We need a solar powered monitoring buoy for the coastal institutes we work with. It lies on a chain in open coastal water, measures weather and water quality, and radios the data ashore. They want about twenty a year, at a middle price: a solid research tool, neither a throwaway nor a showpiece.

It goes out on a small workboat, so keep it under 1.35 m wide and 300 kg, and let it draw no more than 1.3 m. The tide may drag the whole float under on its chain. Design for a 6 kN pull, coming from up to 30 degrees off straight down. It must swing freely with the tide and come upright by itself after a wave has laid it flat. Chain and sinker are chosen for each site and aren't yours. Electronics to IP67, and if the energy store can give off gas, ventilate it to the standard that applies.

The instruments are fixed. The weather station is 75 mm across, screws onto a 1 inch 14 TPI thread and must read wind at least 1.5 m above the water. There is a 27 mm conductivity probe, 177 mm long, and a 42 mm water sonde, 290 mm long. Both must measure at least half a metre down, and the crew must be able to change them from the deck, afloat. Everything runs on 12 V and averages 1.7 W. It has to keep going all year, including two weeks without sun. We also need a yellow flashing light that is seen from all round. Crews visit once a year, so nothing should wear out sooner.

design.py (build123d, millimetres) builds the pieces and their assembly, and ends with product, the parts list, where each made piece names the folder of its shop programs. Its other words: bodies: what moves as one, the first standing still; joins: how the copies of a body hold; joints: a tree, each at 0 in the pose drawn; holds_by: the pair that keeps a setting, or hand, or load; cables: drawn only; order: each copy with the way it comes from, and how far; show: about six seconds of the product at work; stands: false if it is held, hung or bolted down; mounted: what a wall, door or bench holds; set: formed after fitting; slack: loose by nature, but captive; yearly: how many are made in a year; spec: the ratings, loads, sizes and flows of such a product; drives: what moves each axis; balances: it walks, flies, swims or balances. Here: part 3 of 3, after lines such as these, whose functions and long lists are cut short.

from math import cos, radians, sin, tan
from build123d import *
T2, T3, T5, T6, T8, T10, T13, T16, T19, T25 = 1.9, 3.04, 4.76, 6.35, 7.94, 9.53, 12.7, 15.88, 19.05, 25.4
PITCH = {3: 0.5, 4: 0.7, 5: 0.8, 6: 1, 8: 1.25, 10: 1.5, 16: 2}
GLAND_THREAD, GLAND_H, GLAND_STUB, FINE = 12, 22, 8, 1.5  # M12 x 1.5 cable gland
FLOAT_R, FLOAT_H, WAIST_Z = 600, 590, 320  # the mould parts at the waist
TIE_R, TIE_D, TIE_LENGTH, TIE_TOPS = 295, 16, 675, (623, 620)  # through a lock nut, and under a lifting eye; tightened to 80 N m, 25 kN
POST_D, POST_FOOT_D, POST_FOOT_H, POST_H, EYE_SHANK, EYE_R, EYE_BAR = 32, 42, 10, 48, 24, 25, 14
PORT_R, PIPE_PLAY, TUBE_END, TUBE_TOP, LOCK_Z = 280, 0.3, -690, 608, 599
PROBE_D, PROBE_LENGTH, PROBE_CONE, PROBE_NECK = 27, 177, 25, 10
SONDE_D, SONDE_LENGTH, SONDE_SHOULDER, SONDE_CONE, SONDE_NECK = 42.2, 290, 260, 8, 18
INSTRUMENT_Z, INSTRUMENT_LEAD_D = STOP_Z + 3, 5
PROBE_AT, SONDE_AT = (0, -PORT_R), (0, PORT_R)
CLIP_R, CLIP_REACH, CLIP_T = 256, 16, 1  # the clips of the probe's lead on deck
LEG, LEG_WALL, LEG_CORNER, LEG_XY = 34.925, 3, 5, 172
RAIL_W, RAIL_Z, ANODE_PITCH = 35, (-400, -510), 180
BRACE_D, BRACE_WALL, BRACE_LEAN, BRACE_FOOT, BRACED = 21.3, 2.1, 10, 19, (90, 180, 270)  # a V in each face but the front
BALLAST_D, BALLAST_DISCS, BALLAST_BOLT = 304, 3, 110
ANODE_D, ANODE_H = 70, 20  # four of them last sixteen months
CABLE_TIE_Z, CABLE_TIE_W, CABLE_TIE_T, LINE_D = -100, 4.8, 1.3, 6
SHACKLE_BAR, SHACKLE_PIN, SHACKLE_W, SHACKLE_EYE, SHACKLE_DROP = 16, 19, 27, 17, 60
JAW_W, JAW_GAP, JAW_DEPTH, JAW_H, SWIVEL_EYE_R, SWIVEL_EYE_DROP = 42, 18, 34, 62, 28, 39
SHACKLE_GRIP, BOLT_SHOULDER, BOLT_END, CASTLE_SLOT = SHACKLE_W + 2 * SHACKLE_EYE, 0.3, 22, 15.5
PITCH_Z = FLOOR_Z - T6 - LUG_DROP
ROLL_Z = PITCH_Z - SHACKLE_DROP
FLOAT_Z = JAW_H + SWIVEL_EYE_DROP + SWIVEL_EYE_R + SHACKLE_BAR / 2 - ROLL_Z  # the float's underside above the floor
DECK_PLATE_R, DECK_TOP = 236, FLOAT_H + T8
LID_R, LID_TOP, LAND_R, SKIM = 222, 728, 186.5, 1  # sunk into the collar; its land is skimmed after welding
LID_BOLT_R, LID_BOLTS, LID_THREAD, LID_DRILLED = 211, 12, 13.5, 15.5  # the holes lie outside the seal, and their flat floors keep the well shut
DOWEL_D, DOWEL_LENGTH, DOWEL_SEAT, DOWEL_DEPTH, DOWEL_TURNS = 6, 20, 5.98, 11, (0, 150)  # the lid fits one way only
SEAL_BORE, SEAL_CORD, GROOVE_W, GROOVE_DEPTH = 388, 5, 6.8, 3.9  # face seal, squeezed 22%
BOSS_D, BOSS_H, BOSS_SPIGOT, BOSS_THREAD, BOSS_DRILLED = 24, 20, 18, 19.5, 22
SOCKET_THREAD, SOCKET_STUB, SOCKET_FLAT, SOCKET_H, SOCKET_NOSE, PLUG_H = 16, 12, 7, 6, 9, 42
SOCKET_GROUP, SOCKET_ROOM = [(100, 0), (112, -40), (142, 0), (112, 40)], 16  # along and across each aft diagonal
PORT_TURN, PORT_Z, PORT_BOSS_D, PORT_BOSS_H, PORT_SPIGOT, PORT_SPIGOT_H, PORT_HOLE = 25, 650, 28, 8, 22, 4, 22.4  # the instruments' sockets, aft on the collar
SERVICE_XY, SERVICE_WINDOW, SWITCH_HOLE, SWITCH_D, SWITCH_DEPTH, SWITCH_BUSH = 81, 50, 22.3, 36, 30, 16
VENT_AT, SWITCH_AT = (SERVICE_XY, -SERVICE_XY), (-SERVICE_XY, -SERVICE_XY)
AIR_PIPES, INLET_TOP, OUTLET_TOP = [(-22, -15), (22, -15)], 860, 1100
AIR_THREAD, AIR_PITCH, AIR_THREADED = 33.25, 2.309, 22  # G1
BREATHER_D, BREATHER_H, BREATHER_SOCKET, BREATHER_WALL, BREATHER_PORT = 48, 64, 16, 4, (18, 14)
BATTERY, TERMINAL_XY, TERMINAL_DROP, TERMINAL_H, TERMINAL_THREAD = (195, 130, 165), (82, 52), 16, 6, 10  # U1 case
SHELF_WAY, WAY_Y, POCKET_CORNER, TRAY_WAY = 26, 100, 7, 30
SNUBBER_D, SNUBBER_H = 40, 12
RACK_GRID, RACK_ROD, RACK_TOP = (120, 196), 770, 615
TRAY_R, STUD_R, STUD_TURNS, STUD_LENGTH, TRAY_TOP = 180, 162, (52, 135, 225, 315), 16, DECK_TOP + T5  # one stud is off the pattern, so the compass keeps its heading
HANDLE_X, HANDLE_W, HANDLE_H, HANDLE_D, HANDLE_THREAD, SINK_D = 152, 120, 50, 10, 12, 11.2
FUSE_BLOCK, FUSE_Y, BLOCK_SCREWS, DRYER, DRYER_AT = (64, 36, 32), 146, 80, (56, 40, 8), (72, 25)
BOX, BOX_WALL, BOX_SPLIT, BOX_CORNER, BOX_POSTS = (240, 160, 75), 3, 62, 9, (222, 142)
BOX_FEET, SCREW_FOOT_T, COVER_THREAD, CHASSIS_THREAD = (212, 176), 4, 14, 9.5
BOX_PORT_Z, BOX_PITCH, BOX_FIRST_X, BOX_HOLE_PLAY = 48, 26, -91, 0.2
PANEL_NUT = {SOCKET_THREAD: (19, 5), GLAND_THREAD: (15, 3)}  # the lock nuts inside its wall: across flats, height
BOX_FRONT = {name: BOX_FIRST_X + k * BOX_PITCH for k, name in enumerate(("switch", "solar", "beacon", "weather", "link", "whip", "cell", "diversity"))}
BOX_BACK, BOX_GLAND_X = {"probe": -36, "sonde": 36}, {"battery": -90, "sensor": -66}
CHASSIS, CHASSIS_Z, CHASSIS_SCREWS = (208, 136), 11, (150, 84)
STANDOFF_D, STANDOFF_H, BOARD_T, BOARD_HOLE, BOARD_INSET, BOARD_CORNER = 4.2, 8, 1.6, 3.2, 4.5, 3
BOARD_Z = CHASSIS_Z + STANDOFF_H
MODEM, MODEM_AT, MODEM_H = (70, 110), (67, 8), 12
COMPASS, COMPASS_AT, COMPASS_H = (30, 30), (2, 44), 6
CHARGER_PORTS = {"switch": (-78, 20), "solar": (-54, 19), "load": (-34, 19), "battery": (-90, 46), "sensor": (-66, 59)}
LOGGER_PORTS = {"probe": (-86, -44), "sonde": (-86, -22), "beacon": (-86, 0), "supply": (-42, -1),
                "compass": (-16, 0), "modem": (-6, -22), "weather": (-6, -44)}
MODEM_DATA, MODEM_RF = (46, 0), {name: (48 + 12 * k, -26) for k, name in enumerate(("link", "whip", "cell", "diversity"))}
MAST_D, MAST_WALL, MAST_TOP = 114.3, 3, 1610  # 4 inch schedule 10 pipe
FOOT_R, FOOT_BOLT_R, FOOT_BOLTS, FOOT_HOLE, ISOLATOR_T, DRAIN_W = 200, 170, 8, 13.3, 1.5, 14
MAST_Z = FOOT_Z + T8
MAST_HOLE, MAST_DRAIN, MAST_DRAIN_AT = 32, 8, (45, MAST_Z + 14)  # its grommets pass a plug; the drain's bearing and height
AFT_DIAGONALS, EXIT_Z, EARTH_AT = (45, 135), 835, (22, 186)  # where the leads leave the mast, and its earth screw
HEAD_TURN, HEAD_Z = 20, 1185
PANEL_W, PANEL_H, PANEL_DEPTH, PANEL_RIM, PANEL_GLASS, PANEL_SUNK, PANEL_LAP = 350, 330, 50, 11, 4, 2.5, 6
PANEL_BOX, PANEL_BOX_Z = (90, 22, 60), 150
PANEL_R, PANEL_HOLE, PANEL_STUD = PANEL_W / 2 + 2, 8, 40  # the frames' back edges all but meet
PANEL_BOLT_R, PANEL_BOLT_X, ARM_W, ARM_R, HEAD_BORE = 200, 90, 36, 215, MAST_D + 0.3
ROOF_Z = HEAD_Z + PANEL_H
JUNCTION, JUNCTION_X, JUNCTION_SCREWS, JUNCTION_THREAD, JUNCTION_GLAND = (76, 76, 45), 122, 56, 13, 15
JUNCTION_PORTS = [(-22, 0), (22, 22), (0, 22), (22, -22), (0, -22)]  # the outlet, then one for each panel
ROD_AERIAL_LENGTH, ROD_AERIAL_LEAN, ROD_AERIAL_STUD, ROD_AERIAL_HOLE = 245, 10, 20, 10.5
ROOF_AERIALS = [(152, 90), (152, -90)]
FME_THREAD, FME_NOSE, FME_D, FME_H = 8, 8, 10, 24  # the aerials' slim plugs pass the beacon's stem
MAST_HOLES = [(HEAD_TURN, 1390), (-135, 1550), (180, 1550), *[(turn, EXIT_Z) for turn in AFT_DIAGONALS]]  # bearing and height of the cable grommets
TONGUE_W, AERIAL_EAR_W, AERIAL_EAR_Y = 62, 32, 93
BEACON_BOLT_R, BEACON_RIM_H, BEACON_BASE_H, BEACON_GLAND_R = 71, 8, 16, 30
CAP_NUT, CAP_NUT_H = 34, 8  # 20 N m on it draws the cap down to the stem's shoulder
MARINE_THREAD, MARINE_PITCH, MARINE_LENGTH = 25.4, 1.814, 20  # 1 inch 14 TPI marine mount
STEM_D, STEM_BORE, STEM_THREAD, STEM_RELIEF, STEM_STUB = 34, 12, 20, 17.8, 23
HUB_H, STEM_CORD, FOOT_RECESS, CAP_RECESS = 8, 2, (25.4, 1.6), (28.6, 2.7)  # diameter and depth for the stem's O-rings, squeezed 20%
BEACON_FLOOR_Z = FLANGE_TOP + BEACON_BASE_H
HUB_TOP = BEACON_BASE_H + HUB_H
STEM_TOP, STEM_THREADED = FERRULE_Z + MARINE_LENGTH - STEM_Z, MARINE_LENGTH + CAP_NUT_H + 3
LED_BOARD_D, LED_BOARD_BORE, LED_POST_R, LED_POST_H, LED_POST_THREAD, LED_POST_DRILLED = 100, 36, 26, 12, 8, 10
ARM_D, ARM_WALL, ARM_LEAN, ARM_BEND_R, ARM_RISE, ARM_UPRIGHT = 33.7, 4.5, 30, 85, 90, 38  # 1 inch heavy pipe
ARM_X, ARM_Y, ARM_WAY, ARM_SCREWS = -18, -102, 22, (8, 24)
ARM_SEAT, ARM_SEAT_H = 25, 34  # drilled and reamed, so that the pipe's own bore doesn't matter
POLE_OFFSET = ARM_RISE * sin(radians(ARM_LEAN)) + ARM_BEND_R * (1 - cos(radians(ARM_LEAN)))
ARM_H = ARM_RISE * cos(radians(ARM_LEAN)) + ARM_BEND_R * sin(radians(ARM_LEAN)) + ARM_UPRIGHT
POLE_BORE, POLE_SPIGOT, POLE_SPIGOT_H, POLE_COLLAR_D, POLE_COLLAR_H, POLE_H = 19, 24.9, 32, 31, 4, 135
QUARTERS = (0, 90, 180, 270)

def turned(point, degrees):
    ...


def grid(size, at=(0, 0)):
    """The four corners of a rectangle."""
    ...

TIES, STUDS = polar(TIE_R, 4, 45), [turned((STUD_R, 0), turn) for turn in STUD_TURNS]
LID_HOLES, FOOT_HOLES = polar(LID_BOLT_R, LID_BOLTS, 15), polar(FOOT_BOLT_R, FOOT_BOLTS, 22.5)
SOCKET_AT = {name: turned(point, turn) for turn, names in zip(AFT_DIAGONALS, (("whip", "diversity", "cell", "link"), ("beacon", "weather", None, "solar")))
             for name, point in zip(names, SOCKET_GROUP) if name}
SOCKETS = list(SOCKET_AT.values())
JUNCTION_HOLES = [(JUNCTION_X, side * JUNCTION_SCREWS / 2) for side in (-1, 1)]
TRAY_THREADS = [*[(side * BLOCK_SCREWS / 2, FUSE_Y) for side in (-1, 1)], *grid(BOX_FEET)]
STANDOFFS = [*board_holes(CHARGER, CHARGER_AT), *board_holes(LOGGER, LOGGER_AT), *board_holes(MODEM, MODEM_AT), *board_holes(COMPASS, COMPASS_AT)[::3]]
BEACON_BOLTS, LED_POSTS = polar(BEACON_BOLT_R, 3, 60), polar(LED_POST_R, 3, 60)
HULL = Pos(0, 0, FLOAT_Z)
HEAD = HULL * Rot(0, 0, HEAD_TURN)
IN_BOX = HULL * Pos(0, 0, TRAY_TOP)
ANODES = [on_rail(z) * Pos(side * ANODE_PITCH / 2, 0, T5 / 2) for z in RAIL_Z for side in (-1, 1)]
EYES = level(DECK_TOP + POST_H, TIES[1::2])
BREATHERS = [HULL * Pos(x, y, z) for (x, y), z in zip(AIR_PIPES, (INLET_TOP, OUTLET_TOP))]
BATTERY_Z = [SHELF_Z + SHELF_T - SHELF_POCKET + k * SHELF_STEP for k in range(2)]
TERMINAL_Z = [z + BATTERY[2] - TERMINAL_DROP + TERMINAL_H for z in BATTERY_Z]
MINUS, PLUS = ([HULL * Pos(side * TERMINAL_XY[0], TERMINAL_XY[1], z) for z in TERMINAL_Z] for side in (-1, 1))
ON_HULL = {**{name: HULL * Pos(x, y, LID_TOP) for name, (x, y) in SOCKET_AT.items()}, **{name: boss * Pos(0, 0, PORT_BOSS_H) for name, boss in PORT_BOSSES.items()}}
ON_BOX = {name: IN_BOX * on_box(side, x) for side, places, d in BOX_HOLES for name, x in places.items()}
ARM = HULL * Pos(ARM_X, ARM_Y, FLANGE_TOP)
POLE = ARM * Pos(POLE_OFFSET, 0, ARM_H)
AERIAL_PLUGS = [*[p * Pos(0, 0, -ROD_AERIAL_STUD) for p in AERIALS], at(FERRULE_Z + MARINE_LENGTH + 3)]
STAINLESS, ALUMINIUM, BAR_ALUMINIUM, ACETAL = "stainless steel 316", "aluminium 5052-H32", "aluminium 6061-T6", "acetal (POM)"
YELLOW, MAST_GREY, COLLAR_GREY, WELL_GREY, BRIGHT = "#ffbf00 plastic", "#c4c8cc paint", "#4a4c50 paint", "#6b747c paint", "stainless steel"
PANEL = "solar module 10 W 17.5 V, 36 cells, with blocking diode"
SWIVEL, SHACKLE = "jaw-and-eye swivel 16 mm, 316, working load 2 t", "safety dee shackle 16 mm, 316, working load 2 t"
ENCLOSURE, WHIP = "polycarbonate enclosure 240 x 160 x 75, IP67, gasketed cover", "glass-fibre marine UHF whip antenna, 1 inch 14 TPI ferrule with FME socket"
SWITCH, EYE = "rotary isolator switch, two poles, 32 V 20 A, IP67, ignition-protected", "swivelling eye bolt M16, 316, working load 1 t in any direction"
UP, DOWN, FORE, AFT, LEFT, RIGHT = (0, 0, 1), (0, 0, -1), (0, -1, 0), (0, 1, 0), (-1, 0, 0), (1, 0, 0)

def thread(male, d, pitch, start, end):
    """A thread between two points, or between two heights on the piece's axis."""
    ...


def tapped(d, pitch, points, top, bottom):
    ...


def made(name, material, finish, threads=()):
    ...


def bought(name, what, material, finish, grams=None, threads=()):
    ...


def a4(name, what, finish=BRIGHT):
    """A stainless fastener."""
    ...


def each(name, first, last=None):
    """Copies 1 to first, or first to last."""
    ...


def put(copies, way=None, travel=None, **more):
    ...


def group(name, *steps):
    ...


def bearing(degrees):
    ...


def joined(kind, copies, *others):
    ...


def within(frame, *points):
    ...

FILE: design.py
def lead(d, finish, *runs, radius=0):
    """A cable along straight runs, with its corners rounded."""
    corners, through = [p for run in runs for p in run], []
    ways = [(b - a).normalized() for a, b in zip(corners, corners[1:])]
    for before, corner, after, one, other in zip(corners, corners[1:], corners[2:], ways, ways[1:]):
        half = tan(radians(one.get_angle(other) / 2))
        reach = max(3.5 * d * half, min(radius * half, 0.4 * (corner - before).length, 0.4 * (after - corner).length))
        through += [(corner - one * reach, one), (corner + other * reach, other)] if half > 0.001 else []
    points = [(corners[0], ways[0]), *through, (corners[-1], ways[-1])]
    return {"d": d, "finish": finish, "through": [["hull", [round(v, 2) for v in p], [round(v, 4) for v in way]] for p, way in points]}


BLACK, PALE, EARTH = "black rubber", "#c8c8c0 plastic", "#4c5a2c rubber"
PAD_Z, FRONT_Y = TRAY_TOP + BOARD_Z + BOARD_T, -152
# The lid's eight leads lie in service loops on the box, in three layers. Each has about 700 mm free,
# so that the lid is set down on the float, and the box's plugs are worked with the hatch wide open
LOOP_Z, LOOP_X, LOOP_Y, LOOP_LANE = {1: 686, -1: 694}, 160, (8, -36), 7  # the right and the left group of sockets
SWITCH_LOOP_Z, SWITCH_LOOP_X, SWITCH_LOOP_Y = 702, 130, 20
JUNCTION_Z, LEAD_Z = ROOF_Z - JUNCTION[2] - JUNCTION_GLAND, HEAD_Z + PANEL_BOX_Z
PANEL_BOX_R = PANEL_R + PANEL_DEPTH - PANEL_SUNK - PANEL_GLASS - PANEL_BOX[1]
HEAD_WAY_Z, TOP_WAY_Z, CONTACT = MAST_HOLES[0][1], MAST_HOLES[1][1], SOCKET_H + SOCKET_NOSE
RF_Z, TIED_X = TRAY_TOP + BOARD_Z + MODEM_H, LEG_XY - (LEG + LINE_D) / 2
DECK_LEAD_R, DECK_LEAD_Z = CLIP_R - CLIP_REACH, DECK_TOP + CLIP_T + INSTRUMENT_LEAD_D / 2
MAST_LEADS = {"solar": 6, "beacon": 4, "weather": 6, "whip": 5, "cell": 3, "diversity": 3, "link": 3}  # diameters
HALF_SAG = [(TIED_X, -LEG_XY, CABLE_TIE_Z + 25), (TIED_X, -LEG_XY, -165), (75, -165, -268)]  # a steadying line, stowed between the front legs


def to_junction(k):
    x, y = JUNCTION_PORTS[k]
    return within(HEAD, (JUNCTION_X + x, y, LEAD_Z + 60), (JUNCTION_X + x, y, JUNCTION_Z))


def along(place, *reaches):
    return within(place, *[(0, 0, reach) for reach in reaches])


def mast_lead(name, *runs):
    """Down the mast behind the standpipes, out through an aft grommet, and down to its plug in a window of the foot."""
    turn = AFT_DIAGONALS[SOCKET_AT[name][0] < 0]
    x, y = turned(SOCKET_AT[name], -turn)
    lane, z = y / 6, EXIT_Z + (x - SOCKET_GROUP[1][0]) / 4
    way = within(HULL * Rot(0, 0, turn), (x / 4, lane, OUTLET_TOP + 80), (x / 4, lane, z), (MAST_D / 2 + 14, lane, z), (x, y, z))
    return lead(MAST_LEADS[name], BLACK, *runs, way, along(ON_HULL[name], CONTACT))

def roof_coax(name, x, y):
    lane, z = 4 if y > 0 else -4, HEAD_WAY_Z - 5
    return mast_lead(name, within(HEAD, (x, y, ROOF_Z + T5 - ROD_AERIAL_STUD - FME_NOSE), (x, y, z), (80, lane, z), (38, lane, z), (38, lane, 1300)))


def over_box(name, z, *loop):
    """Round a service loop at one height, then down and back into the box's front."""
    x = BOX_FRONT[name]
    return within(HULL, *[(*p, z) for p in loop], (x, FRONT_Y, z), (x, FRONT_Y, TRAY_TOP + BOX_PORT_Z)) + along(ON_BOX[name], CONTACT)


def from_lid(name):
    """From a socket across the box and back, in a lane beside the other leads of its group."""
    x, y = SOCKET_AT[name]
    side = 1 if x > 0 else -1
    lane = LOOP_LANE * sum(side * other > abs(x) for other, _ in SOCKETS)
    far, out, back = -side * (LOOP_X + lane), LOOP_Y[0] + lane, LOOP_Y[1] - lane
    loop = (x, y), (x, out), (far, out), (far, back), (0.7 * BOX_FRONT[name], back)
    return lead(MAST_LEADS[name], BLACK, along(ON_HULL[name], -SOCKET_STUB), over_box(name, LOOP_Z[side], *loop))


def from_switch():
    (x, y), far = SWITCH_AT, SWITCH_LOOP_X
    return lead(6, BLACK, over_box("switch", SWITCH_LOOP_Z, (x + SWITCH_D / 2, y), (far, y), (far, SWITCH_LOOP_Y), (-far, SWITCH_LOOP_Y), (-far, y)))


def pigtail(name, port, height=BOX_PORT_Z, end=PAD_Z, straight=12):
    """Inside the box, from a socket to a board."""
    return lead(3, BLACK, along(ON_BOX[name], -SOCKET_STUB, -SOCKET_STUB - straight), within(IN_BOX, (*port, height)), within(HULL, (*port, end)))


def from_port(name):
    """Inside the collar, from an instrument's socket to the box."""
    return lead(INSTRUMENT_LEAD_D, BLACK, along(ON_HULL[name], -SOCKET_STUB, -SOCKET_STUB - 45), along(ON_BOX[name], 75, CONTACT))


def up_tube(x, y, length, z):
    """From an instrument up its keeper, and past the deck bolt on the collar's side."""
    beside = y * (1 - 7 / PORT_R)
    return within(HULL, (x, y, INSTRUMENT_Z + length), (x, y, 0), (x, beside, 500), (x, beside, z))


def jumper(start, end, z=PAD_Z):
    return lead(3, BLACK, within(HULL, (*start, PAD_Z), (*start, PAD_Z + 22), (*end, PAD_Z + 22), (*end, z)))


def battery_lead(k, side):
    """From the fuse on a plus terminal, or from a minus terminal, up the conduit to the fuse block."""
    z, slot, y = TERMINAL_Z[k] - 3, side * (2.8 + 5.6 * k), TERMINAL_XY[1] + 26
    start = [(TERMINAL_XY[0] - 15, y, z)] if side > 0 else [(-TERMINAL_XY[0], TERMINAL_XY[1] + 7, z), (-TERMINAL_XY[0], y, z)]
    return lead(5, "red rubber" if side > 0 else BLACK, within(
        HULL, *start, (side * 45, y, z), (slot, WAY_Y, z), (slot, WAY_Y, TRAY_TOP + 21), (slot, FUSE_Y - FUSE_BLOCK[1] / 2, TRAY_TOP + 21)))


LID_SOCKETS = ["Bulkhead socket-1", "Solar socket-1", "Beacon socket-1", "Whip socket-1", *each("Coax socket", 3)]
LID_PLUGS = ["Cable plug-1", "Solar plug-1", "Beacon plug-1", "Whip plug-1", *each("Coax plug", 3)]
FRONT_SOCKETS = ["Bulkhead socket-4", "Solar socket-2", "Beacon socket-2", "Switch socket-1", "Radio socket-1", *each("Modem socket", 3)]
FRONT_PLUGS = ["Cable plug-4", "Solar plug-2", "Beacon plug-2", "Switch plug-1", "Whip plug-2", *each("Coax plug", 4, 6)]
PORT_WAYS = [bearing(90 + turn) for turn in (PORT_TURN, -PORT_TURN)]

ORDER = [
    group("cage",
          put("Cage floor-1"), put("Mooring lug-1", DOWN, 100), put(each("Floor rib", 2), DOWN, 100),
          *[put(each("Brace", 2 * k + 1, 2 * k + 2), UP, 50) for k in range(len(BRACED))], put(each("Leg", 4), UP, 660),
          put(each("Rail", 2), FORE, 80), put("Cage top-1", UP, 50)),
    put("@cage"),
    put("Lug bush-1", FORE, 340), put("Lug bush-2", AFT, 340),
    *[put(disc, FORE, 500) for disc in each("Ballast disc", BALLAST_DISCS)],
    put(each("Ballast bolt", 2), DOWN, 200), put(each("Ballast washer", 2), UP, 620), put(each("Castle nut", 2), UP, 620), put(each("Split pin", 2), FORE, 320),
    put(each("Anode", 4), FORE, 100), put(each("Anode bolt", 4), FORE, 100), put(each("Anode nut", 4), path=[[0, 100, 0], [0, 0, 560]]),
    put(each("Cable tie", 2), in_place="tied"), put("Float pad-1", UP, 50),

    group("float",
          put("Float shell-1"), put(each("Liner", 4), UP, 620), put(["Guard tube-1", "Sonde tube-1"], DOWN, 640), put("Foam core-1", in_place="poured"), put(each("Fill plug", 2), DOWN, 30)),
    put("@float", UP, 720), put(each("Spacer tube", 4), UP, 640),
    put(["Probe stop-1", "Sonde stop-1"], RIGHT, 250), put(["Probe stop nut-1", "Sonde stop nut-1"], LEFT, 250),
    group("collar",  # its seal face is milled once this is welded, with the deck plate clamped by its ears
          put("Deck plate-1"), put(each("Weld stud", 6), UP, 30), put(each("Eye post", 2), UP, 30), put("Collar wall-1", UP, 70),
          *[put(f"Port boss-{k}", way, 40) for k, way in enumerate(PORT_WAYS, 1)], put("Collar ring-1", UP, 70)),
    group("well",
          put("@collar"), put("Well tube-1", DOWN, 30), put("Well bottom-1", DOWN, 30), put(each("Lid dowel", 2), UP, 60),
          *[put(f"Bulkhead socket-{k}", way, 40) for k, way in enumerate(PORT_WAYS, 2)]),
    put("@well", UP, 900), put(each("Tie rod", 4), DOWN, 1400), put(each("Tie washer", 2), UP, 200), put(each("Deck nut", 2), UP, 200),
    put(each("Tie washer", 3, 6), DOWN, 760), put(each("Tie lock nut", 4), DOWN, 760), *[put([f"Eye bolt-{k}", f"Lifting eye-{k}"], UP, 200) for k in (1, 2)],

    group("tray", put("Tray-1"), put(each("Rack handle", 2), UP, 30), put(each("Handle screw", 4), DOWN, 30), put("Tray grommet-1", UP, 40)),
    group("rack",
          put("Shelf-1"), put("Battery-1", UP, 30), put(["Terminal fuse-1", "Terminal washer-1"], UP, 30), put(each("Terminal bolt", 2), UP, 30),
          put("Shelf-2", UP, 30), put("Battery-2", UP, 30), put(["Terminal fuse-2", "Battery sensor-1"], UP, 30), put(each("Terminal bolt", 3, 4), UP, 30),
          put("Shelf-3", UP, 30), put(each("Rack rod", 4), UP, 420), put(each("Rack washer", 4), DOWN, 40), put(each("Rack lock nut", 4), DOWN, 40),
          put(each("Snubber", 4), UP, 420), put(each("Rack washer", 5, 8), UP, 420), put(each("Rack lock nut", 5, 8), UP, 420), put("Conduit-1", UP, 420),
          put(each("Rack nut", 4), UP, 50), put("@tray", UP, 50), put(each("Rack lock nut", 9, 10) + each("Hoist eye", 2), UP, 70)),
    put("@rack", UP, 950), put(each("Tray nut", 4), UP, 200),
    group("chassis", put("Chassis-1"), put(each("Standoff", len(STANDOFFS)), DOWN, 20)),
    group("cover", put("Box cover-1"), put("Desiccant-1", DOWN, 30)),
    group("electronics",
          put("Box-1"), put("@chassis", UP, 80), put(each("Chassis screw", 4), UP, 80),
          put(["Charger board-1", "Logger board-1", "Modem-1", "Compass-1"], UP, 80), put(each("Board screw", len(STANDOFFS)), UP, 80),
          put(FRONT_SOCKETS, FORE, 30), put(each("Socket nut", 8), path=[[0, 15, 0], [0, 0, 40]]),
          put(each("Gland washer", 2, 3), AFT, 30), put(each("Bulkhead socket", 5, 6) + each("Box gland", 2), AFT, 30),
          put(each("Socket nut", 9, 10) + each("Gland nut", 2), path=[[0, -15, 0], [0, 0, 40]]),
          put("Box gasket-1", UP, 30), put("@cover", UP, 30), put(each("Cover screw", 4), UP, 40)),
    put("@electronics", UP, 200), put("Fuse block-1", UP, 200), put(each("Tray screw", len(TRAY_THREADS)), UP, 200),
    put(FRONT_PLUGS, path=[[0, -15, 0], [0, 0, 150]]), put(each("Cable plug", 5, 6), path=[[0, 15, 0], [0, 0, 150]]),
    group("lid",
          put("Lid-1"), put(each("Lid boss", FOOT_BOLTS), DOWN, 30), put(["Inlet pipe-1", "Outlet pipe-1"], UP, 30), put([*LID_SOCKETS, "Relief vent-1"], UP, 90),
          put("Breather-1", UP, 280), put("Breather-2", UP, 40),
          put("Switch gasket-1", DOWN, 40), put(["Main switch-1", "Switch knob-1"], DOWN, 60), put("Switch nut-1", UP, 40)),
    put("Lid seal-1", UP, 60), put("@lid", UP, 90), put(each("Lid washer", LID_BOLTS), UP, 60), put(each("Lid screw", LID_BOLTS), UP, 60),
    put("Isolating sheet-1", UP, 450),

    group("beacon",
          put("Beacon base-1"), put("Gland washer-1", DOWN, 30), put("Beacon gland-1", DOWN, 30), put("Stem seal-1", UP, 20), put("Beacon stem-1", UP, 40),
          put("Cap seal-1", UP, 100), put(each("Board post", 3), UP, 130), put("Beacon board-1", UP, 130),
          put(each("Beacon board screw", 3), UP, 130), put("Beacon gasket-1", UP, 140), put("Beacon lens-1", UP, 140), put("Beacon gasket-2", UP, 140), put("Beacon cap-1", UP, 140),
          put("Cap nut-1", UP, 50)),
    group("whip", put(["Whip ferrule-1", "Whip-1"]), put("Aerial plug-4", DOWN, 40)),
    group("mast",
          put("Mast foot-1"), put("Mast pipe-1", UP, 30), *[put(f"Gusset-{k + 1}", bearing(turn), 160) for k, turn in enumerate(QUARTERS)],
          put("Head floor-1", UP, 460), put("Head roof-1", UP, 130), put("Top flange-1", UP, 30), put("Sensor arm-1", UP, 30),
          *[put(f"Mast grommet-{k + 1}", bearing(turn), 260) for k, (turn, z) in enumerate(MAST_HOLES)], put("Cable bush-1", path=[[0, 0, -30], [0, -200, 0]]),
          put("Junction box-1", bearing(HEAD_TURN), 200), put(each("Junction screw", 2), UP, 300), put(each("Rod aerial", 3), UP, 300),
          put(each("Aerial nut", 2), path=[[0, 0, -30], [150, 0, 0]]), put("Aerial nut-3", path=[[0, 0, -25], [0, 200, 0]]),
          put(each("Aerial plug", 2), path=[[0, 0, -15], [150, 0, 0]]), put("Aerial plug-3", path=[[0, 0, -15], [0, 200, 0]]),
          *[put([f"Panel {part}-{k + 1}" for part in ("frame", "laminate", "cells", "ribbons")], bearing(HEAD_TURN + turn - 90), 100) for k, turn in enumerate(QUARTERS)],
          put(each("Panel washer", 8), UP, 60), put(each("Panel bolt", 8), UP, 60),
          put(each("Panel stud", 8), DOWN, 60), put(each("Panel washer", 9, 16), DOWN, 60), put(each("Panel nut", 8), DOWN, 60),
          put("@beacon", UP, 280), put(each("Beacon bolt", 3), UP, 260),
          *[put(f"Beacon nut-{k + 1}", path=[[0, 0, -30], [3 * x, 3 * y, 0]]) for k, (x, y) in enumerate(BEACON_BOLTS)],
          put("Sensor pole-1", UP, 100), put(each("Set screw", 2), AFT, 30), put("Weather station-1", UP, 50), put("@whip", UP, 330),
          put("Earth washer-1", UP, 60), put("Earth screw-1", UP, 60)),
    put("@mast", UP, 450),
    *[put(each(name, first, first + 3), path=[[0, 0, 60], [0, way, 0]]) for name in ("Isolating sleeve", "Mast washer", "Mast bolt") for first, way in ((1, 600), (5, -600))],
    put(LID_PLUGS, path=[[0, 0, 40], [0, 600, 0]]),

    # The instruments go in last, from the deck, as they do at sea
    *[step for name in ("Probe", "Sonde") for step in (
        group(name.lower(), put(f"{name}-1"), put(f"{name} sleeve-1", DOWN, 100), put(f"{name} sleeve-2", UP, 100)),
        group(f"{name.lower()} keeper", put(f"{name} keeper-1"), put(f"{name} sleeve-3", UP, 70)),
        put(f"@{name.lower()}", UP, 1100), put(f"@{name.lower()} keeper", UP, 950), put(f"{name} stop-2", RIGHT, 100), put(f"{name} stop nut-2", LEFT, 50))],
    *[put(f"Cable plug-{k}", way, 40) for k, way in enumerate(PORT_WAYS, 2)], put(each("Lead clip", 2), UP, 200), put(each("Clip nut", 2), UP, 200),
]
HULL_COPIES = [c for step in ORDER for s in step.get("steps", [step]) for c in s["put"] if c[0] != "@" and c not in ("Switch knob-1", *each("Lifting eye", 2))]

product = {
    "name": "Solar monitoring buoy",
    "yearly": 20,
    "pieces": dict([
        made("Float shell", "HDPE", YELLOW),
        made("Fill plug", "HDPE", YELLOW),
        *[made(name, "HDPE", "#3c3a38 plastic") for name in ("Liner", "Guard tube", "Sonde tube", "Probe keeper", "Sonde keeper")],
        *[made(name, "TPU", "black plastic") for name in ("Probe sleeve", "Sonde sleeve")],
        made("Float pad", "foam", BLACK),  # closed-cell EPDM sponge
        *[made(name, STAINLESS, BRIGHT) for name in ("Spacer tube", "Cage top", "Cage floor", "Leg", "Brace", "Rail", "Mooring lug", "Floor rib")],
        *[made(name, STAINLESS, BRIGHT, [thread(True, AIR_THREAD, AIR_PITCH, 0, -AIR_THREADED)]) for name in ("Inlet pipe", "Outlet pipe")],
        made("Lug bush", "phosphor bronze", "bronze"),
        made("Ballast disc", "mild steel S235", "zinc steel"),
        made("Well tube", STAINLESS, WELL_GREY),
        made("Well bottom", STAINLESS, WELL_GREY),
        made("Deck plate", STAINLESS, "#ffbf00 paint"),
        made("Eye post", STAINLESS, "#ffbf00 paint", [thread(False, TIE_D, PITCH[TIE_D], POST_H, 0)]),
        made("Port boss", STAINLESS, COLLAR_GREY, [thread(False, SOCKET_THREAD, FINE, PORT_BOSS_H, -PORT_SPIGOT_H)]),
        made("Collar wall", STAINLESS, COLLAR_GREY),
        made("Collar ring", STAINLESS, BRIGHT, tapped(8, PITCH[8], LID_HOLES, 0, -LID_THREAD)),
        made("Lid", STAINLESS, BRIGHT, [t for points, d in ((SOCKETS, SOCKET_THREAD), ([VENT_AT], GLAND_THREAD)) for t in tapped(d, FINE, points, T8, 0)]),
        made("Lid boss", STAINLESS, BRIGHT, [thread(False, 10, PITCH[10], 0, -BOSS_THREAD)]),
        made("Shelf", "HDPE", "white plastic"),
        made("Conduit", "PVC", "light grey plastic"),
        made("Tray", ALUMINIUM, "aluminium", tapped(4, PITCH[4], TRAY_THREADS, T5, 0)),
        made("Chassis", ALUMINIUM, "aluminium"),
        *[made(name, "FR4", "green plastic") for name in ("Charger board", "Logger board", "Beacon board")],
        made("Isolating sheet", ACETAL, "black plastic"),
        made("Isolating sleeve", "phenolic laminate", "brown plastic"),
        made("Mast foot", ALUMINIUM, MAST_GREY, tapped(6, PITCH[6], [EARTH_AT], T8, 0)),
        *[made(name, ALUMINIUM, MAST_GREY) for name in ("Gusset", "Head floor", "Head roof", "Top flange")],
        made("Mast pipe", BAR_ALUMINIUM, MAST_GREY),
        made("Sensor arm", "aluminium 6061-T4", MAST_GREY, [thread(False, 4, PITCH[4], (POLE_OFFSET, ARM_D / 2, ARM_H - z), (POLE_OFFSET, ARM_SEAT / 2, ARM_H - z)) for z in ARM_SCREWS]),
        made("Sensor pole", BAR_ALUMINIUM, "aluminium", [thread(True, MARINE_THREAD, MARINE_PITCH, POLE_H, POLE_H - MARINE_LENGTH - 3)]),
        made("Beacon base", BAR_ALUMINIUM, "#45484c aluminium", [thread(False, STEM_THREAD, FINE, HUB_TOP - FOOT_RECESS[1], 0), *tapped(GLAND_THREAD, FINE, [(BEACON_GLAND_R, 0)], 0, BEACON_BASE_H),
                                                                 *tapped(3, PITCH[3], LED_POSTS, BEACON_BASE_H, BEACON_BASE_H - LED_POST_THREAD)]),
        made("Beacon stem", BAR_ALUMINIUM, "aluminium", [thread(True, STEM_THREAD, FINE, -STEM_STUB, -3), thread(True, MARINE_THREAD, MARINE_PITCH, STEM_TOP, STEM_TOP - STEM_THREADED)]),
        made("Beacon lens", "acrylic", "clear"),
        made("Beacon gasket", "rubber EPDM", BLACK),
        made("Beacon cap", ACETAL, "#3a3640 plastic"),

        bought("Foam core", "two-part polyurethane pouring resin, rises to rigid closed cells of 35 kg/m3", "polyurethane resin", "#e8dcae plastic", 17050),
        bought("Panel frame", PANEL, "aluminium 6063-T6", "#d9dde2 aluminium", 550, [thread(False, 6, PITCH[6], (x, PANEL_R - PANEL_BOLT_R, a), (x, PANEL_R - PANEL_BOLT_R, b))
                                                                                     for x in (-PANEL_BOLT_X, PANEL_BOLT_X) for a, b in ((0, PANEL_RIM), (PANEL_H, PANEL_H - PANEL_RIM))]),
        bought("Panel laminate", PANEL, "glass", "white plastic", 1000),
        bought("Panel cells", PANEL, "silicon", "#1b2c66 plastic", 40),
        bought("Panel ribbons", PANEL, "copper", "#b9c2d4 plastic", 6),
        bought("Junction box", "potted four-way solar junction box, IP67, 30 V 5 A", "PC", "light grey plastic", 190, tapped(4, PITCH[4], [(0, y) for x, y in JUNCTION_HOLES], 0, -JUNCTION_THREAD)),
        bought("Weather station", "ultrasonic weather station with GPS, 12 V 0.9 W, RS-485", "ASA", "white plastic", 300, [thread(False, MARINE_THREAD, MARINE_PITCH, 0, MARINE_LENGTH)]),
        bought("Whip ferrule", WHIP, "PA6-GF30", "black plastic", 110, [thread(False, MARINE_THREAD, MARINE_PITCH, 0, MARINE_LENGTH + 3),
                                                                        thread(True, FME_THREAD, 0.75, MARINE_LENGTH + 3 - FME_NOSE, MARINE_LENGTH + 3)]),
        bought("Whip", WHIP, "glass fibre", "#dfeadf plastic", 120),
        bought("Rod aerial", "stud-mount rod antenna 700 to 2700 MHz with FME socket, IP67", "TPU", "black plastic", 45,
               [thread(True, 10, PITCH[10], 0, -ROD_AERIAL_STUD), thread(True, FME_THREAD, 0.75, -ROD_AERIAL_STUD - FME_NOSE, -ROD_AERIAL_STUD)]),
        bought("Aerial plug", "FME plug with boot, IP67", "TPU", "black plastic", 6, [thread(False, FME_THREAD, 0.75, 0, -FME_NOSE)]),
        bought("Battery", "sealed AGM lead-acid battery 12 V 35 Ah", "ABS", "#2c2f33 plastic", 10500,
               tapped(6, PITCH[6], [(side * TERMINAL_XY[0], TERMINAL_XY[1]) for side in (-1, 1)], TERMINAL_Z[0] - BATTERY_Z[0], TERMINAL_Z[0] - BATTERY_Z[0] - TERMINAL_THREAD)),
        bought("Terminal fuse", "sealed fuse 15 A 32 V for an M6 battery terminal, ignition-protected", "PA6", "red plastic", 20),
        bought("Battery sensor", "NTC thermistor 47 k, B 4000, insulated in an M6 ring lug", "PA6", "black plastic", 4),
        bought("Snubber", f"rubber buffer {SNUBBER_D} x {SNUBBER_H} with a bonded steel bush for M8", "rubber EPDM", BLACK, 20),
        bought("Rack handle", f"bow handle {HANDLE_W} x {HANDLE_H}, M5, 500 N", BAR_ALUMINIUM, "aluminium", 42, tapped(5, PITCH[5], [(side * HANDLE_W / 2, 0) for side in (-1, 1)], 0, HANDLE_THREAD + 2)),
        bought("Hoist eye", "eye nut DIN 582 M8", STAINLESS, BRIGHT, 50, [thread(False, 8, PITCH[8], 0, 8)]),
        bought("Fuse block", "sealed blade fuse block with minus bar, 2 x 5 A 32 V, ignition-protected", "PA6", "black plastic", 70),
        bought("Desiccant", "self-adhesive silica gel pack 10 g", "PET", "orange plastic", 14),
        bought("Box", ENCLOSURE, "PC", "light grey plastic", 340, [*tapped(4, PITCH[4], grid(BOX_POSTS), BOX_SPLIT, BOX_SPLIT - COVER_THREAD), *tapped(4, PITCH[4], grid(CHASSIS_SCREWS), CHASSIS_Z, CHASSIS_Z - CHASSIS_THREAD)]),
        *[bought(name, f"lock nut M{d} x {FINE} for {what}", STAINLESS, BRIGHT, grams, [thread(False, d, FINE, 0, PANEL_NUT[d][1])])
          for name, d, what, grams in (("Socket nut", SOCKET_THREAD, "a bulkhead socket", 5), ("Gland nut", GLAND_THREAD, "a cable gland", 2))],
        bought("Box cover", ENCLOSURE, "PC", "light grey plastic", 170),
        bought("Box gasket", "cover gasket for a 240 x 160 enclosure", "rubber EPDM", BLACK, 5),
        bought("Modem", "LTE, Wi-Fi and UHF telemetry modem module, 12 V 0.25 W mean, RS-485", "FR4", "aluminium", 95),
        bought("Compass", "tilt-compensated compass and inertial module, 5 V 0.06 W, I2C", "FR4", "blue plastic", 6),
        # Each circuit has its own key; those that share one are wired alike and may change places
        *[bought(name, f"{what}, bulkhead socket with O-ring, IP68, M16 x 1.5", STAINLESS, BRIGHT, 28, [thread(True, SOCKET_THREAD, FINE, 0, -SOCKET_STUB), thread(True, 12, 1, CONTACT, SOCKET_H)])
          for name, what in (("Bulkhead socket", "M12 key A, 4 poles 4 A"), ("Solar socket", "M12 key T, 4 poles 12 A"), ("Beacon socket", "M12 key B, 4 poles 4 A"),
                             ("Switch socket", "M12 key L, 4 poles 16 A"), ("Coax socket", "TNC with gas-tube surge arrester"), ("Whip socket", "reverse TNC with gas-tube surge arrester"),
                             ("Modem socket", "TNC"), ("Radio socket", "reverse TNC"))],
        *[bought(name, f"{what} plug with boot, IP68", "TPU", "black plastic", 18, [thread(False, 12, 1, 0, SOCKET_NOSE)])
          for name, what in (("Cable plug", "M12 key A"), ("Solar plug", "M12 key T"), ("Beacon plug", "M12 key B"), ("Switch plug", "M12 key L"), ("Coax plug", "TNC"), ("Whip plug", "reverse TNC"))],
        bought("Breather", "float vent valve DN25 with flame screen and gasket, open in air and shut under water, G1", "PP", "black plastic", 60, [thread(False, AIR_THREAD, AIR_PITCH, 0, -BREATHER_SOCKET)]),
        bought("Relief vent", "pressure relief valve 34 kPa with O-ring, M12 x 1.5", STAINLESS, BRIGHT, 22, [thread(True, GLAND_THREAD, FINE, 0, -10)]),
        bought("Main switch", SWITCH, "PA6", "black plastic", 60, [thread(True, 22, 1, SWITCH_BUSH, 0)]),
        bought("Switch knob", SWITCH, "PA6", "red plastic", 4),
        bought("Switch nut", "panel nut M22 x 1", STAINLESS, BRIGHT, 10, [thread(False, 22, 1, 0, 5)]),
        bought("Probe", "conductivity and temperature probe, 12 V 0.05 W, RS-485, load-bearing lead", "PVC", "dark grey plastic", 350),
        bought("Sonde", "multiparameter water sonde (oxygen, pH, turbidity, chlorophyll), 12 V 0.25 W, RS-485, load-bearing lead", ACETAL, "black plastic", 700),
        bought("Lead clip", f"P-clip for a {INSTRUMENT_LEAD_D} mm lead, M8", "PA6", YELLOW, 2),
        bought("Anode", "zinc disc anode 70 x 20, M8", "zinc", "zinc", 420),
        bought("Shackle", SHACKLE, STAINLESS, BRIGHT, 490),
        bought("Swivel jaw", SWIVEL, STAINLESS, BRIGHT, 560),
        bought("Swivel eye", SWIVEL, STAINLESS, BRIGHT, 400),
        *[bought(name, f"shackle safety bolt {SHACKLE_PIN} x {grip}, M16 end with split pin hole", STAINLESS, BRIGHT, grams,
                 [thread(True, 16, PITCH[16], -grip - BOLT_SHOULDER - BOLT_END, -grip - BOLT_SHOULDER)]) for name, grip, grams in (("Shackle bolt", SHACKLE_GRIP, 225), ("Swivel bolt", JAW_W, 185))],
        bought("Lifting eye", EYE, STAINLESS, BRIGHT, 210),
        bought("Eye bolt", EYE, STAINLESS, BRIGHT, 100, [thread(True, TIE_D, PITCH[TIE_D], 0, -EYE_SHANK)]),
        bought("Cap nut", "thin nut 1 inch 14 TPI for a marine antenna mount", STAINLESS, "#3a3640 paint", 30, [thread(False, MARINE_THREAD, MARINE_PITCH, 0, CAP_NUT_H)]),
        bought("Ballast bolt", f"hexagon bolt M16 x {BALLAST_BOLT} with split pin hole, DIN 962 S", STAINLESS, BRIGHT, 210, [thread(True, 16, PITCH[16], -BALLAST_BOLT, 38 - BALLAST_BOLT)]),
        bought("Castle nut", "castle nut DIN 935 M16", STAINLESS, BRIGHT, 36, [thread(False, 16, PITCH[16], 0, 13)]),
        ("Split pin", {"bought": "split pin ISO 1234 4 x 32", "material": STAINLESS, "finish": BRIGHT, "grams": 4, "set": True}),
        bought("Weld stud", f"weld stud ISO 13918 M8 x {STUD_LENGTH}", STAINLESS, BRIGHT, 8, [thread(True, 8, PITCH[8], 0, 2 - STUD_LENGTH)]),
        bought("Board post", f"hexagon spacer M3 x {LED_POST_H}, male and female", STAINLESS, BRIGHT, 2, [thread(True, 3, PITCH[3], 0, -6), thread(False, 3, PITCH[3], LED_POST_H, LED_POST_H - 7)]),
        *[bought(name, f"cable grommet for a {d} mm hole", "rubber EPDM", BLACK, 3) for name, d in (("Mast grommet", MAST_HOLE), ("Tray grommet", TRAY_WAY))],
        bought("Cable bush", f"snap-in cable bush for an {ARM_WAY} mm hole", "PA6", "black plastic", 1),
        bought("Cable tie", f"cable tie 200 x {CABLE_TIE_W}", "PA6", "light grey plastic", 1),
        bought("Gland washer", "flat sealing washer for an M12 gland", "rubber EPDM", BLACK, 0.2),
        bought("Switch gasket", "panel gasket for a 22 mm switch", "rubber EPDM", BLACK, 1),
        *[bought(name, f"ORING {bore}x{cord}", "rubber EPDM", BLACK) for name, bore, cord in (("Lid seal", SEAL_BORE, SEAL_CORD), ("Stem seal", STEM_THREAD, STEM_CORD), ("Cap seal", 25, STEM_CORD))],
        *[bought(name, "GLAND M12", "PA6", "black plastic") for name in ("Box gland", "Beacon gland")],
        a4("Tie rod", f"ROD M16x{TIE_LENGTH}"), a4("Tie washer", "ISO7089 M16"), a4("Tie lock nut", "ISO7040 M16"), a4("Deck nut", "ISO7040 M16", "#ffbf00 paint"),
        a4("Ballast washer", "ISO7089 M16"), a4("Anode bolt", "ISO4017 M8x35"), a4("Anode nut", "ISO7040 M8"),
        a4("Probe stop", "ISO4017 M6x55"), a4("Probe stop nut", "ISO7040 M6"), a4("Sonde stop", "ISO4017 M6x70"), a4("Sonde stop nut", "ISO7040 M6"), a4("Clip nut", "ISO7040 M8", "#ffbf00 paint"),
        a4("Terminal bolt", "ISO4017 M6x10"), a4("Terminal washer", "ISO7089 M6"), a4("Handle screw", "ISO10642 M5x16"), a4("Lid dowel", f"ISO2338 {DOWEL_D}x{DOWEL_LENGTH}"),
        a4("Earth screw", "ISO4017 M6x8"), a4("Earth washer", "ISO7089 M6"), a4("Panel stud", f"ISO4026 M6x{PANEL_STUD}", "blackened steel"), a4("Panel nut", "ISO7040 M6", "blackened steel"),
        a4("Rack rod", f"ROD M8x{RACK_ROD}"), a4("Rack washer", "ISO7089 M8"), a4("Rack lock nut", "ISO7040 M8"), a4("Rack nut", "ISO4032 M8"), a4("Tray nut", "ISO7040 M8"),
        a4("Tray screw", "ISO7045 M4x8"), a4("Chassis screw", "ISO7045 M4x10"), a4("Cover screw", "ISO7045 M4x25"), a4("Standoff", f"STANDOFF M3x{STANDOFF_H}"), a4("Board screw", "ISO7045 M3x6"),
        a4("Lid screw", "ISO4762 M8x20"), a4("Lid washer", "ISO7089 M8"), a4("Mast bolt", "ISO4017 M10x30"), a4("Mast washer", "ISO7089 M10"),
        a4("Panel bolt", "ISO4017 M6x16"), a4("Panel washer", "ISO7089 M6"), a4("Junction screw", "ISO7045 M4x16"), a4("Aerial nut", "ISO4035 M10"),
        a4("Set screw", "ISO4026 M4x5"), a4("Beacon bolt", "ISO4762 M6x30"), a4("Beacon nut", "ISO7040 M6"), a4("Beacon board screw", "ISO7045 M3x6"),
    ]),
    "bodies": {"mooring": ["Swivel eye-1"], "swivel": ["Swivel jaw-1", "Swivel bolt-1", "Castle nut-4", "Split pin-4"],
               "shackle": ["Shackle-1", "Shackle bolt-1", "Castle nut-3", "Split pin-3"], "hull": HULL_COPIES, "knob": ["Switch knob-1"],
               "left eye": ["Lifting eye-1"], "right eye": ["Lifting eye-2"]},
    "joins": [
        # TIG welds of cage, well, lid and mast; the studs are drawn-arc welded, the float's pipes extrusion-welded and its plugs spin-welded
        *joined("weld", ["Mooring lug-1", *each("Floor rib", 2)], "Cage floor-1"), *joined("weld", each("Leg", 4) + each("Brace", 6), "Cage floor-1", "Cage top-1"),
        *joined("weld", each("Rail", 2), "Leg-1", "Leg-3"),
        *joined("weld", ["Well tube-1", "Collar wall-1", *each("Weld stud", 6), *each("Eye post", 2)], "Deck plate-1"), ["Well bottom-1", "Well tube-1", "weld"],
        *joined("weld", ["Collar ring-1", *each("Port boss", 2)], "Collar wall-1"), *joined("weld", [*each("Lid boss", FOOT_BOLTS), "Inlet pipe-1", "Outlet pipe-1"], "Lid-1"),
        *joined("weld", [*each("Fill plug", 2), *each("Liner", 4), "Guard tube-1", "Sonde tube-1"], "Float shell-1"),
        *joined("weld", each("Gusset", 4), "Mast foot-1", "Mast pipe-1"), *joined("weld", ["Mast foot-1", "Head floor-1", "Head roof-1", "Top flange-1"], "Mast pipe-1"),
        ["Sensor arm-1", "Top flange-1", "weld"],
        *[[f"Panel {part}-{k}", f"Panel laminate-{k}", "glue"] for k in range(1, 5) for part in ("cells", "frame")],
        *[[f"Panel ribbons-{k}", f"Panel cells-{k}", "glue"] for k in range(1, 5)], ["Desiccant-1", "Box cover-1", "glue"],
        *joined("press", each("Lug bush", 2), "Mooring lug-1"), *joined("press", each("Standoff", len(STANDOFFS)), "Chassis-1"),
        ["Cable bush-1", "Top flange-1", "snap"], ["Cable tie-1", "Leg-1", "tie"], ["Cable tie-2", "Leg-3", "tie"],
        *joined("press", each("Lid dowel", 2), "Collar ring-1"),
        *[[f"{name} sleeve-{k}", f"{name}-1" if k < 3 else f"{name} keeper-1", "press"] for name in ("Probe", "Sonde") for k in (1, 2, 3)],
        *[join for name in ("Probe", "Sonde") for join in ([f"{name}-1", f"{name} stop-1", "rests"], [f"{name} keeper-1", f"{name}-1", "rests"])],
        # No thread locker goes on the polycarbonate box or on other plastics. Each thread in metal without a lock nut or split pin is sealed and set with it,
    ],
    # No axis is driven: the sea turns and rocks the hull, and buoyancy rights it from up to 140 degrees.
    "joints": [
        {"name": "yaw", "type": "hinge", "on": "mooring", "moves": "swivel", "at": [0, 0, FLOAT_Z + ROLL_Z - JAW_H], "axis": [0, 0, 1], "holds_by": "load"},
        {"name": "roll", "type": "hinge", "on": "swivel", "moves": "shackle", "at": [0, 0, FLOAT_Z + ROLL_Z], "axis": [1, 0, 0], "range": [-100, 100], "slack": True, "holds_by": "load"},
        {"name": "pitch", "type": "hinge", "on": "shackle", "moves": "hull", "at": [0, 0, FLOAT_Z + PITCH_Z], "axis": [0, 1, 0], "range": [-65, 71], "holds_by": "load"},
        {"name": "main switch", "type": "hinge", "on": "hull", "moves": "knob", "at": [*SWITCH_AT, FLOAT_Z + LID_TOP], "axis": [0, 0, 1], "range": [0, 90],
         "holds_by": ["Main switch-1", "Switch knob-1"]},
        *[{"name": name, "type": "hinge", "on": "hull", "moves": name, "at": list(eye.position), "axis": [0, 0, 1], "holds_by": "load"} for name, eye in zip(("left eye", "right eye"), EYES)],
    ],
    "drives": [],
    # Solar rail: four 10 W modules in parallel, 17.5 V, 2.3 A at most; junction box, mast lead, lid socket, charger J1, its blocking diodes, one pole of the main switch (J4).
    # Battery rail: 2 x 12 V 35 Ah in parallel, each with 15 A on its terminal and 5 A in the block; charger J2, the switch's other pole (J4).
    # The charger hangs on it by a 3 A fuse of its own. It gives what the panels do up to 14.4 V, holds that while the logger asks (J3), then floats at 13.6 V;
    # less 25 mV a kelvin by the sensor on the battery (J5). With that sensor open or shorted it gives 13.6 V at most, and the logger can stop it (J3).
    # Load rail: 12 V from the battery rail, ahead of the charger's fuse, fused 2 A slow; charger J3 to logger J1. The logger makes 5 V, 50 mA for itself and the compass (J7).
    # Instruments, switched 12 V with RS-485 and a 200 mA resetting fuse each: weather station (J2), probe (J3), sonde (J4).
    # Modem (J5): its own switch, bus and 750 mA resetting fuse. Both switches open below 10.8 V.
    # Beacon: 12 V, 40 mA in flashes from logger J6, behind its own 200 mA resetting fuse. The whip and the three rod aerials reach the modem through arresters in the lid.
    # On the boards the 12 V instrument ports are JST XH and wired alike; the link from charger to logger is JST EH, and the 5 V compass JST PH.
    # Earth: mast foot, strap, lid, collar, tie rods, cage, anodes, sea.
    # There is no motor, brake or stop button; the main switch cuts panels and batteries.
    # The batteries' leads are single sheathed cores; the other leads carry both poles and any data pair, and their plugs on the boards are left out
    "cables": [
        lead(5, BLACK, within(HEAD, (0, -PANEL_BOX_R, LEAD_Z), (0, -140, LEAD_Z), (110, -60, LEAD_Z)), to_junction(4)),
        lead(5, BLACK, within(HEAD, (0, PANEL_BOX_R, LEAD_Z), (0, 140, LEAD_Z), (110, 60, LEAD_Z)), to_junction(2)),
        lead(5, BLACK, within(HEAD, (PANEL_BOX_R, 0, LEAD_Z), (155, 0, LEAD_Z)), to_junction(1)),
        lead(5, BLACK, within(HEAD, (-PANEL_BOX_R, 0, LEAD_Z), (-140, 0, LEAD_Z), (-60, -110, LEAD_Z + 15), (144, -80, LEAD_Z + 15)), to_junction(3)),
        mast_lead("solar", to_junction(0)[1:], within(HEAD, (JUNCTION_X + JUNCTION_PORTS[0][0], 0, HEAD_WAY_Z + 5), (36, 0, HEAD_WAY_Z + 5), (0, -20, HEAD_WAY_Z + 5), (0, -20, 1320))),
        roof_coax("cell", *ROOF_AERIALS[0]), roof_coax("diversity", *ROOF_AERIALS[1]),

        mast_lead("link", along(AERIAL_PLUGS[2], -FME_NOSE), within(HULL, *[(x, y, TOP_WAY_Z) for x, y in ((0, AERIAL_EAR_Y), (-90, 60), (-90, 0), (-38, 0))], (-38, 0, 1500), (-5, 42, 1400))),
        mast_lead("whip", along(AERIAL_PLUGS[3], -FME_NOSE), within(HULL, (0, 0, 1400))),
        mast_lead("weather", within(POLE, (0, 0, POLE_H)), within(ARM, (POLE_OFFSET, 0, POLE_OFFSET / tan(radians(ARM_LEAN))), (0, 0, 0), (0, 0, -34)),
                  within(HULL, (-62, -62, TOP_WAY_Z), (-18, -18, TOP_WAY_Z), (-18, -18, 1480), (-18, 12, 1380))),
        mast_lead("beacon", within(HULL, (BEACON_GLAND_R, 0, BEACON_FLOOR_Z + LED_POST_H), (BEACON_GLAND_R, 0, 1540), (-5, -38, 1440), (-30, 0, 1350), (-30, 20, 1290))),
        *[from_lid(name) for name in MAST_LEADS], from_switch(),
        *[battery_lead(k, side) for k in range(2) for side in (-1, 1)],
        lead(6, BLACK, within(IN_BOX, (-FUSE_BLOCK[0] / 2, FUSE_Y + 6, 20), (BOX_GLAND_X["battery"], FUSE_Y + 6, 20)), along(ON_BOX["battery"], 45),
             within(IN_BOX, (*CHARGER_PORTS["battery"], BOX_PORT_Z)), within(HULL, (*CHARGER_PORTS["battery"], PAD_Z))),
        lead(3, BLACK, within(MINUS[1], (3, 21, 3)), within(HULL, (-35, TERMINAL_XY[1] + 21, TERMINAL_Z[1] + 3), (0, WAY_Y - 8, TERMINAL_Z[1] - 3), (0, WAY_Y - 8, TRAY_TOP + 26)),
             within(IN_BOX, (BOX_GLAND_X["sensor"], 125, 26)), along(ON_BOX["sensor"], 45), within(IN_BOX, (*CHARGER_PORTS["sensor"], BOX_PORT_Z)), within(HULL, (*CHARGER_PORTS["sensor"], PAD_Z))),
        lead(INSTRUMENT_LEAD_D, BLACK, up_tube(*PROBE_AT, PROBE_LENGTH, 622),
             within(HULL, *[(*turned((DECK_LEAD_R + 2, 0), turn), DECK_LEAD_Z) for turn in range(247, 120, -15)], (-85, 250, 604), (-85, 330, 625)), along(ON_HULL["probe"], 110, CONTACT)),
        lead(INSTRUMENT_LEAD_D, BLACK, up_tube(*SONDE_AT, SONDE_LENGTH, PORT_Z), within(HULL, (85, 320, PORT_Z)), along(ON_HULL["sonde"], 85, CONTACT)),
        from_port("probe"), from_port("sonde"),
        pigtail("switch", CHARGER_PORTS["switch"], straight=70), pigtail("solar", CHARGER_PORTS["solar"]), pigtail("beacon", LOGGER_PORTS["beacon"], 38), pigtail("weather", LOGGER_PORTS["weather"]),
        pigtail("probe", LOGGER_PORTS["probe"], 62), pigtail("sonde", LOGGER_PORTS["sonde"], 66), *[pigtail(name, port, end=RF_Z) for name, port in MODEM_RF.items()],
        jumper(CHARGER_PORTS["load"], LOGGER_PORTS["supply"]), jumper(LOGGER_PORTS["modem"], MODEM_DATA, RF_Z),
        jumper(LOGGER_PORTS["compass"], COMPASS_AT, TRAY_TOP + BOARD_Z + COMPASS_H),
        lead(6, EARTH, within(HULL, (EARTH_AT[0] + 6, EARTH_AT[1], MAST_Z + 4), (70, 199, MAST_Z + 4), (110, 180, LID_TOP + 4), (LID_HOLES[1][0] - 7, LID_HOLES[1][1] + 5, LID_TOP + 4))),
        lead(6, BLACK, within(HULL, (*TIES[2], TIE_TOPS[0] - TIE_LENGTH), (*TIES[2], -130), (-194, -194, -250), (-194, -198, RAIL_Z[0])), within(ANODES[0], (-8, 0, ANODE_H + 4))),
        lead(LINE_D, PALE, within(HULL, *HALF_SAG, *[(-x, y, z) for x, y, z in HALF_SAG[::-1]]), radius=80),
    ],
    "order": [*ORDER, put("Shackle-1", DOWN, 100), put("Shackle bolt-1", FORE, 300), put("Castle nut-3", AFT, 250), put("Split pin-3", LEFT, 250),
              put(["Swivel jaw-1", "Swivel eye-1"], DOWN, 80), put("Swivel bolt-1", RIGHT, 300), put("Castle nut-4", LEFT, 250), put("Split pin-4", AFT, 250)],
    "show": [
        {"light": True, "move": {"pitch": 16, "roll": 4, "yaw": 25}, "seconds": 1.2},
        {"light": False, "move": {"pitch": -4, "roll": 16, "yaw": 70}, "seconds": 1.2},
        {"light": True, "move": {"pitch": -16, "roll": -4, "yaw": 125}, "seconds": 1.2},
        {"light": False, "move": {"pitch": 4, "roll": -16, "yaw": 170}, "seconds": 1.2},
        {"light": True, "move": {"pitch": 0, "roll": 0, "yaw": 200}, "seconds": 1.2},
    ],
    "stands": False,
    "mounted": ["Swivel eye-1"],  # no fixed point holds it, but a slack anchor chain that is chosen for the site
    "balances": True,  # it floats 230 mm deep with 390 kg in reserve, and ashore it needs trestles
    "spec": {"grams": 210000,
             "size": [2 * FLOAT_R, 2 * FLOAT_R, None],
             "loads": [{"on": "Float shell-1", "newtons": 6000, "way": [0, 0, 1]}],  # the whole float held under by its chain
             "flows": [{"of": "air", "bar": 0, "in": along(BREATHERS[0], -10)[0], "out": along(BREATHERS[1], -10)[0], "bore": 24.5}],  # from the open mast through the well, 4.7 cm2
             "volts": 12, "watts": 1.7, "run_hours": 336, "ip": 67},  # mean load, and fourteen days without sun
}
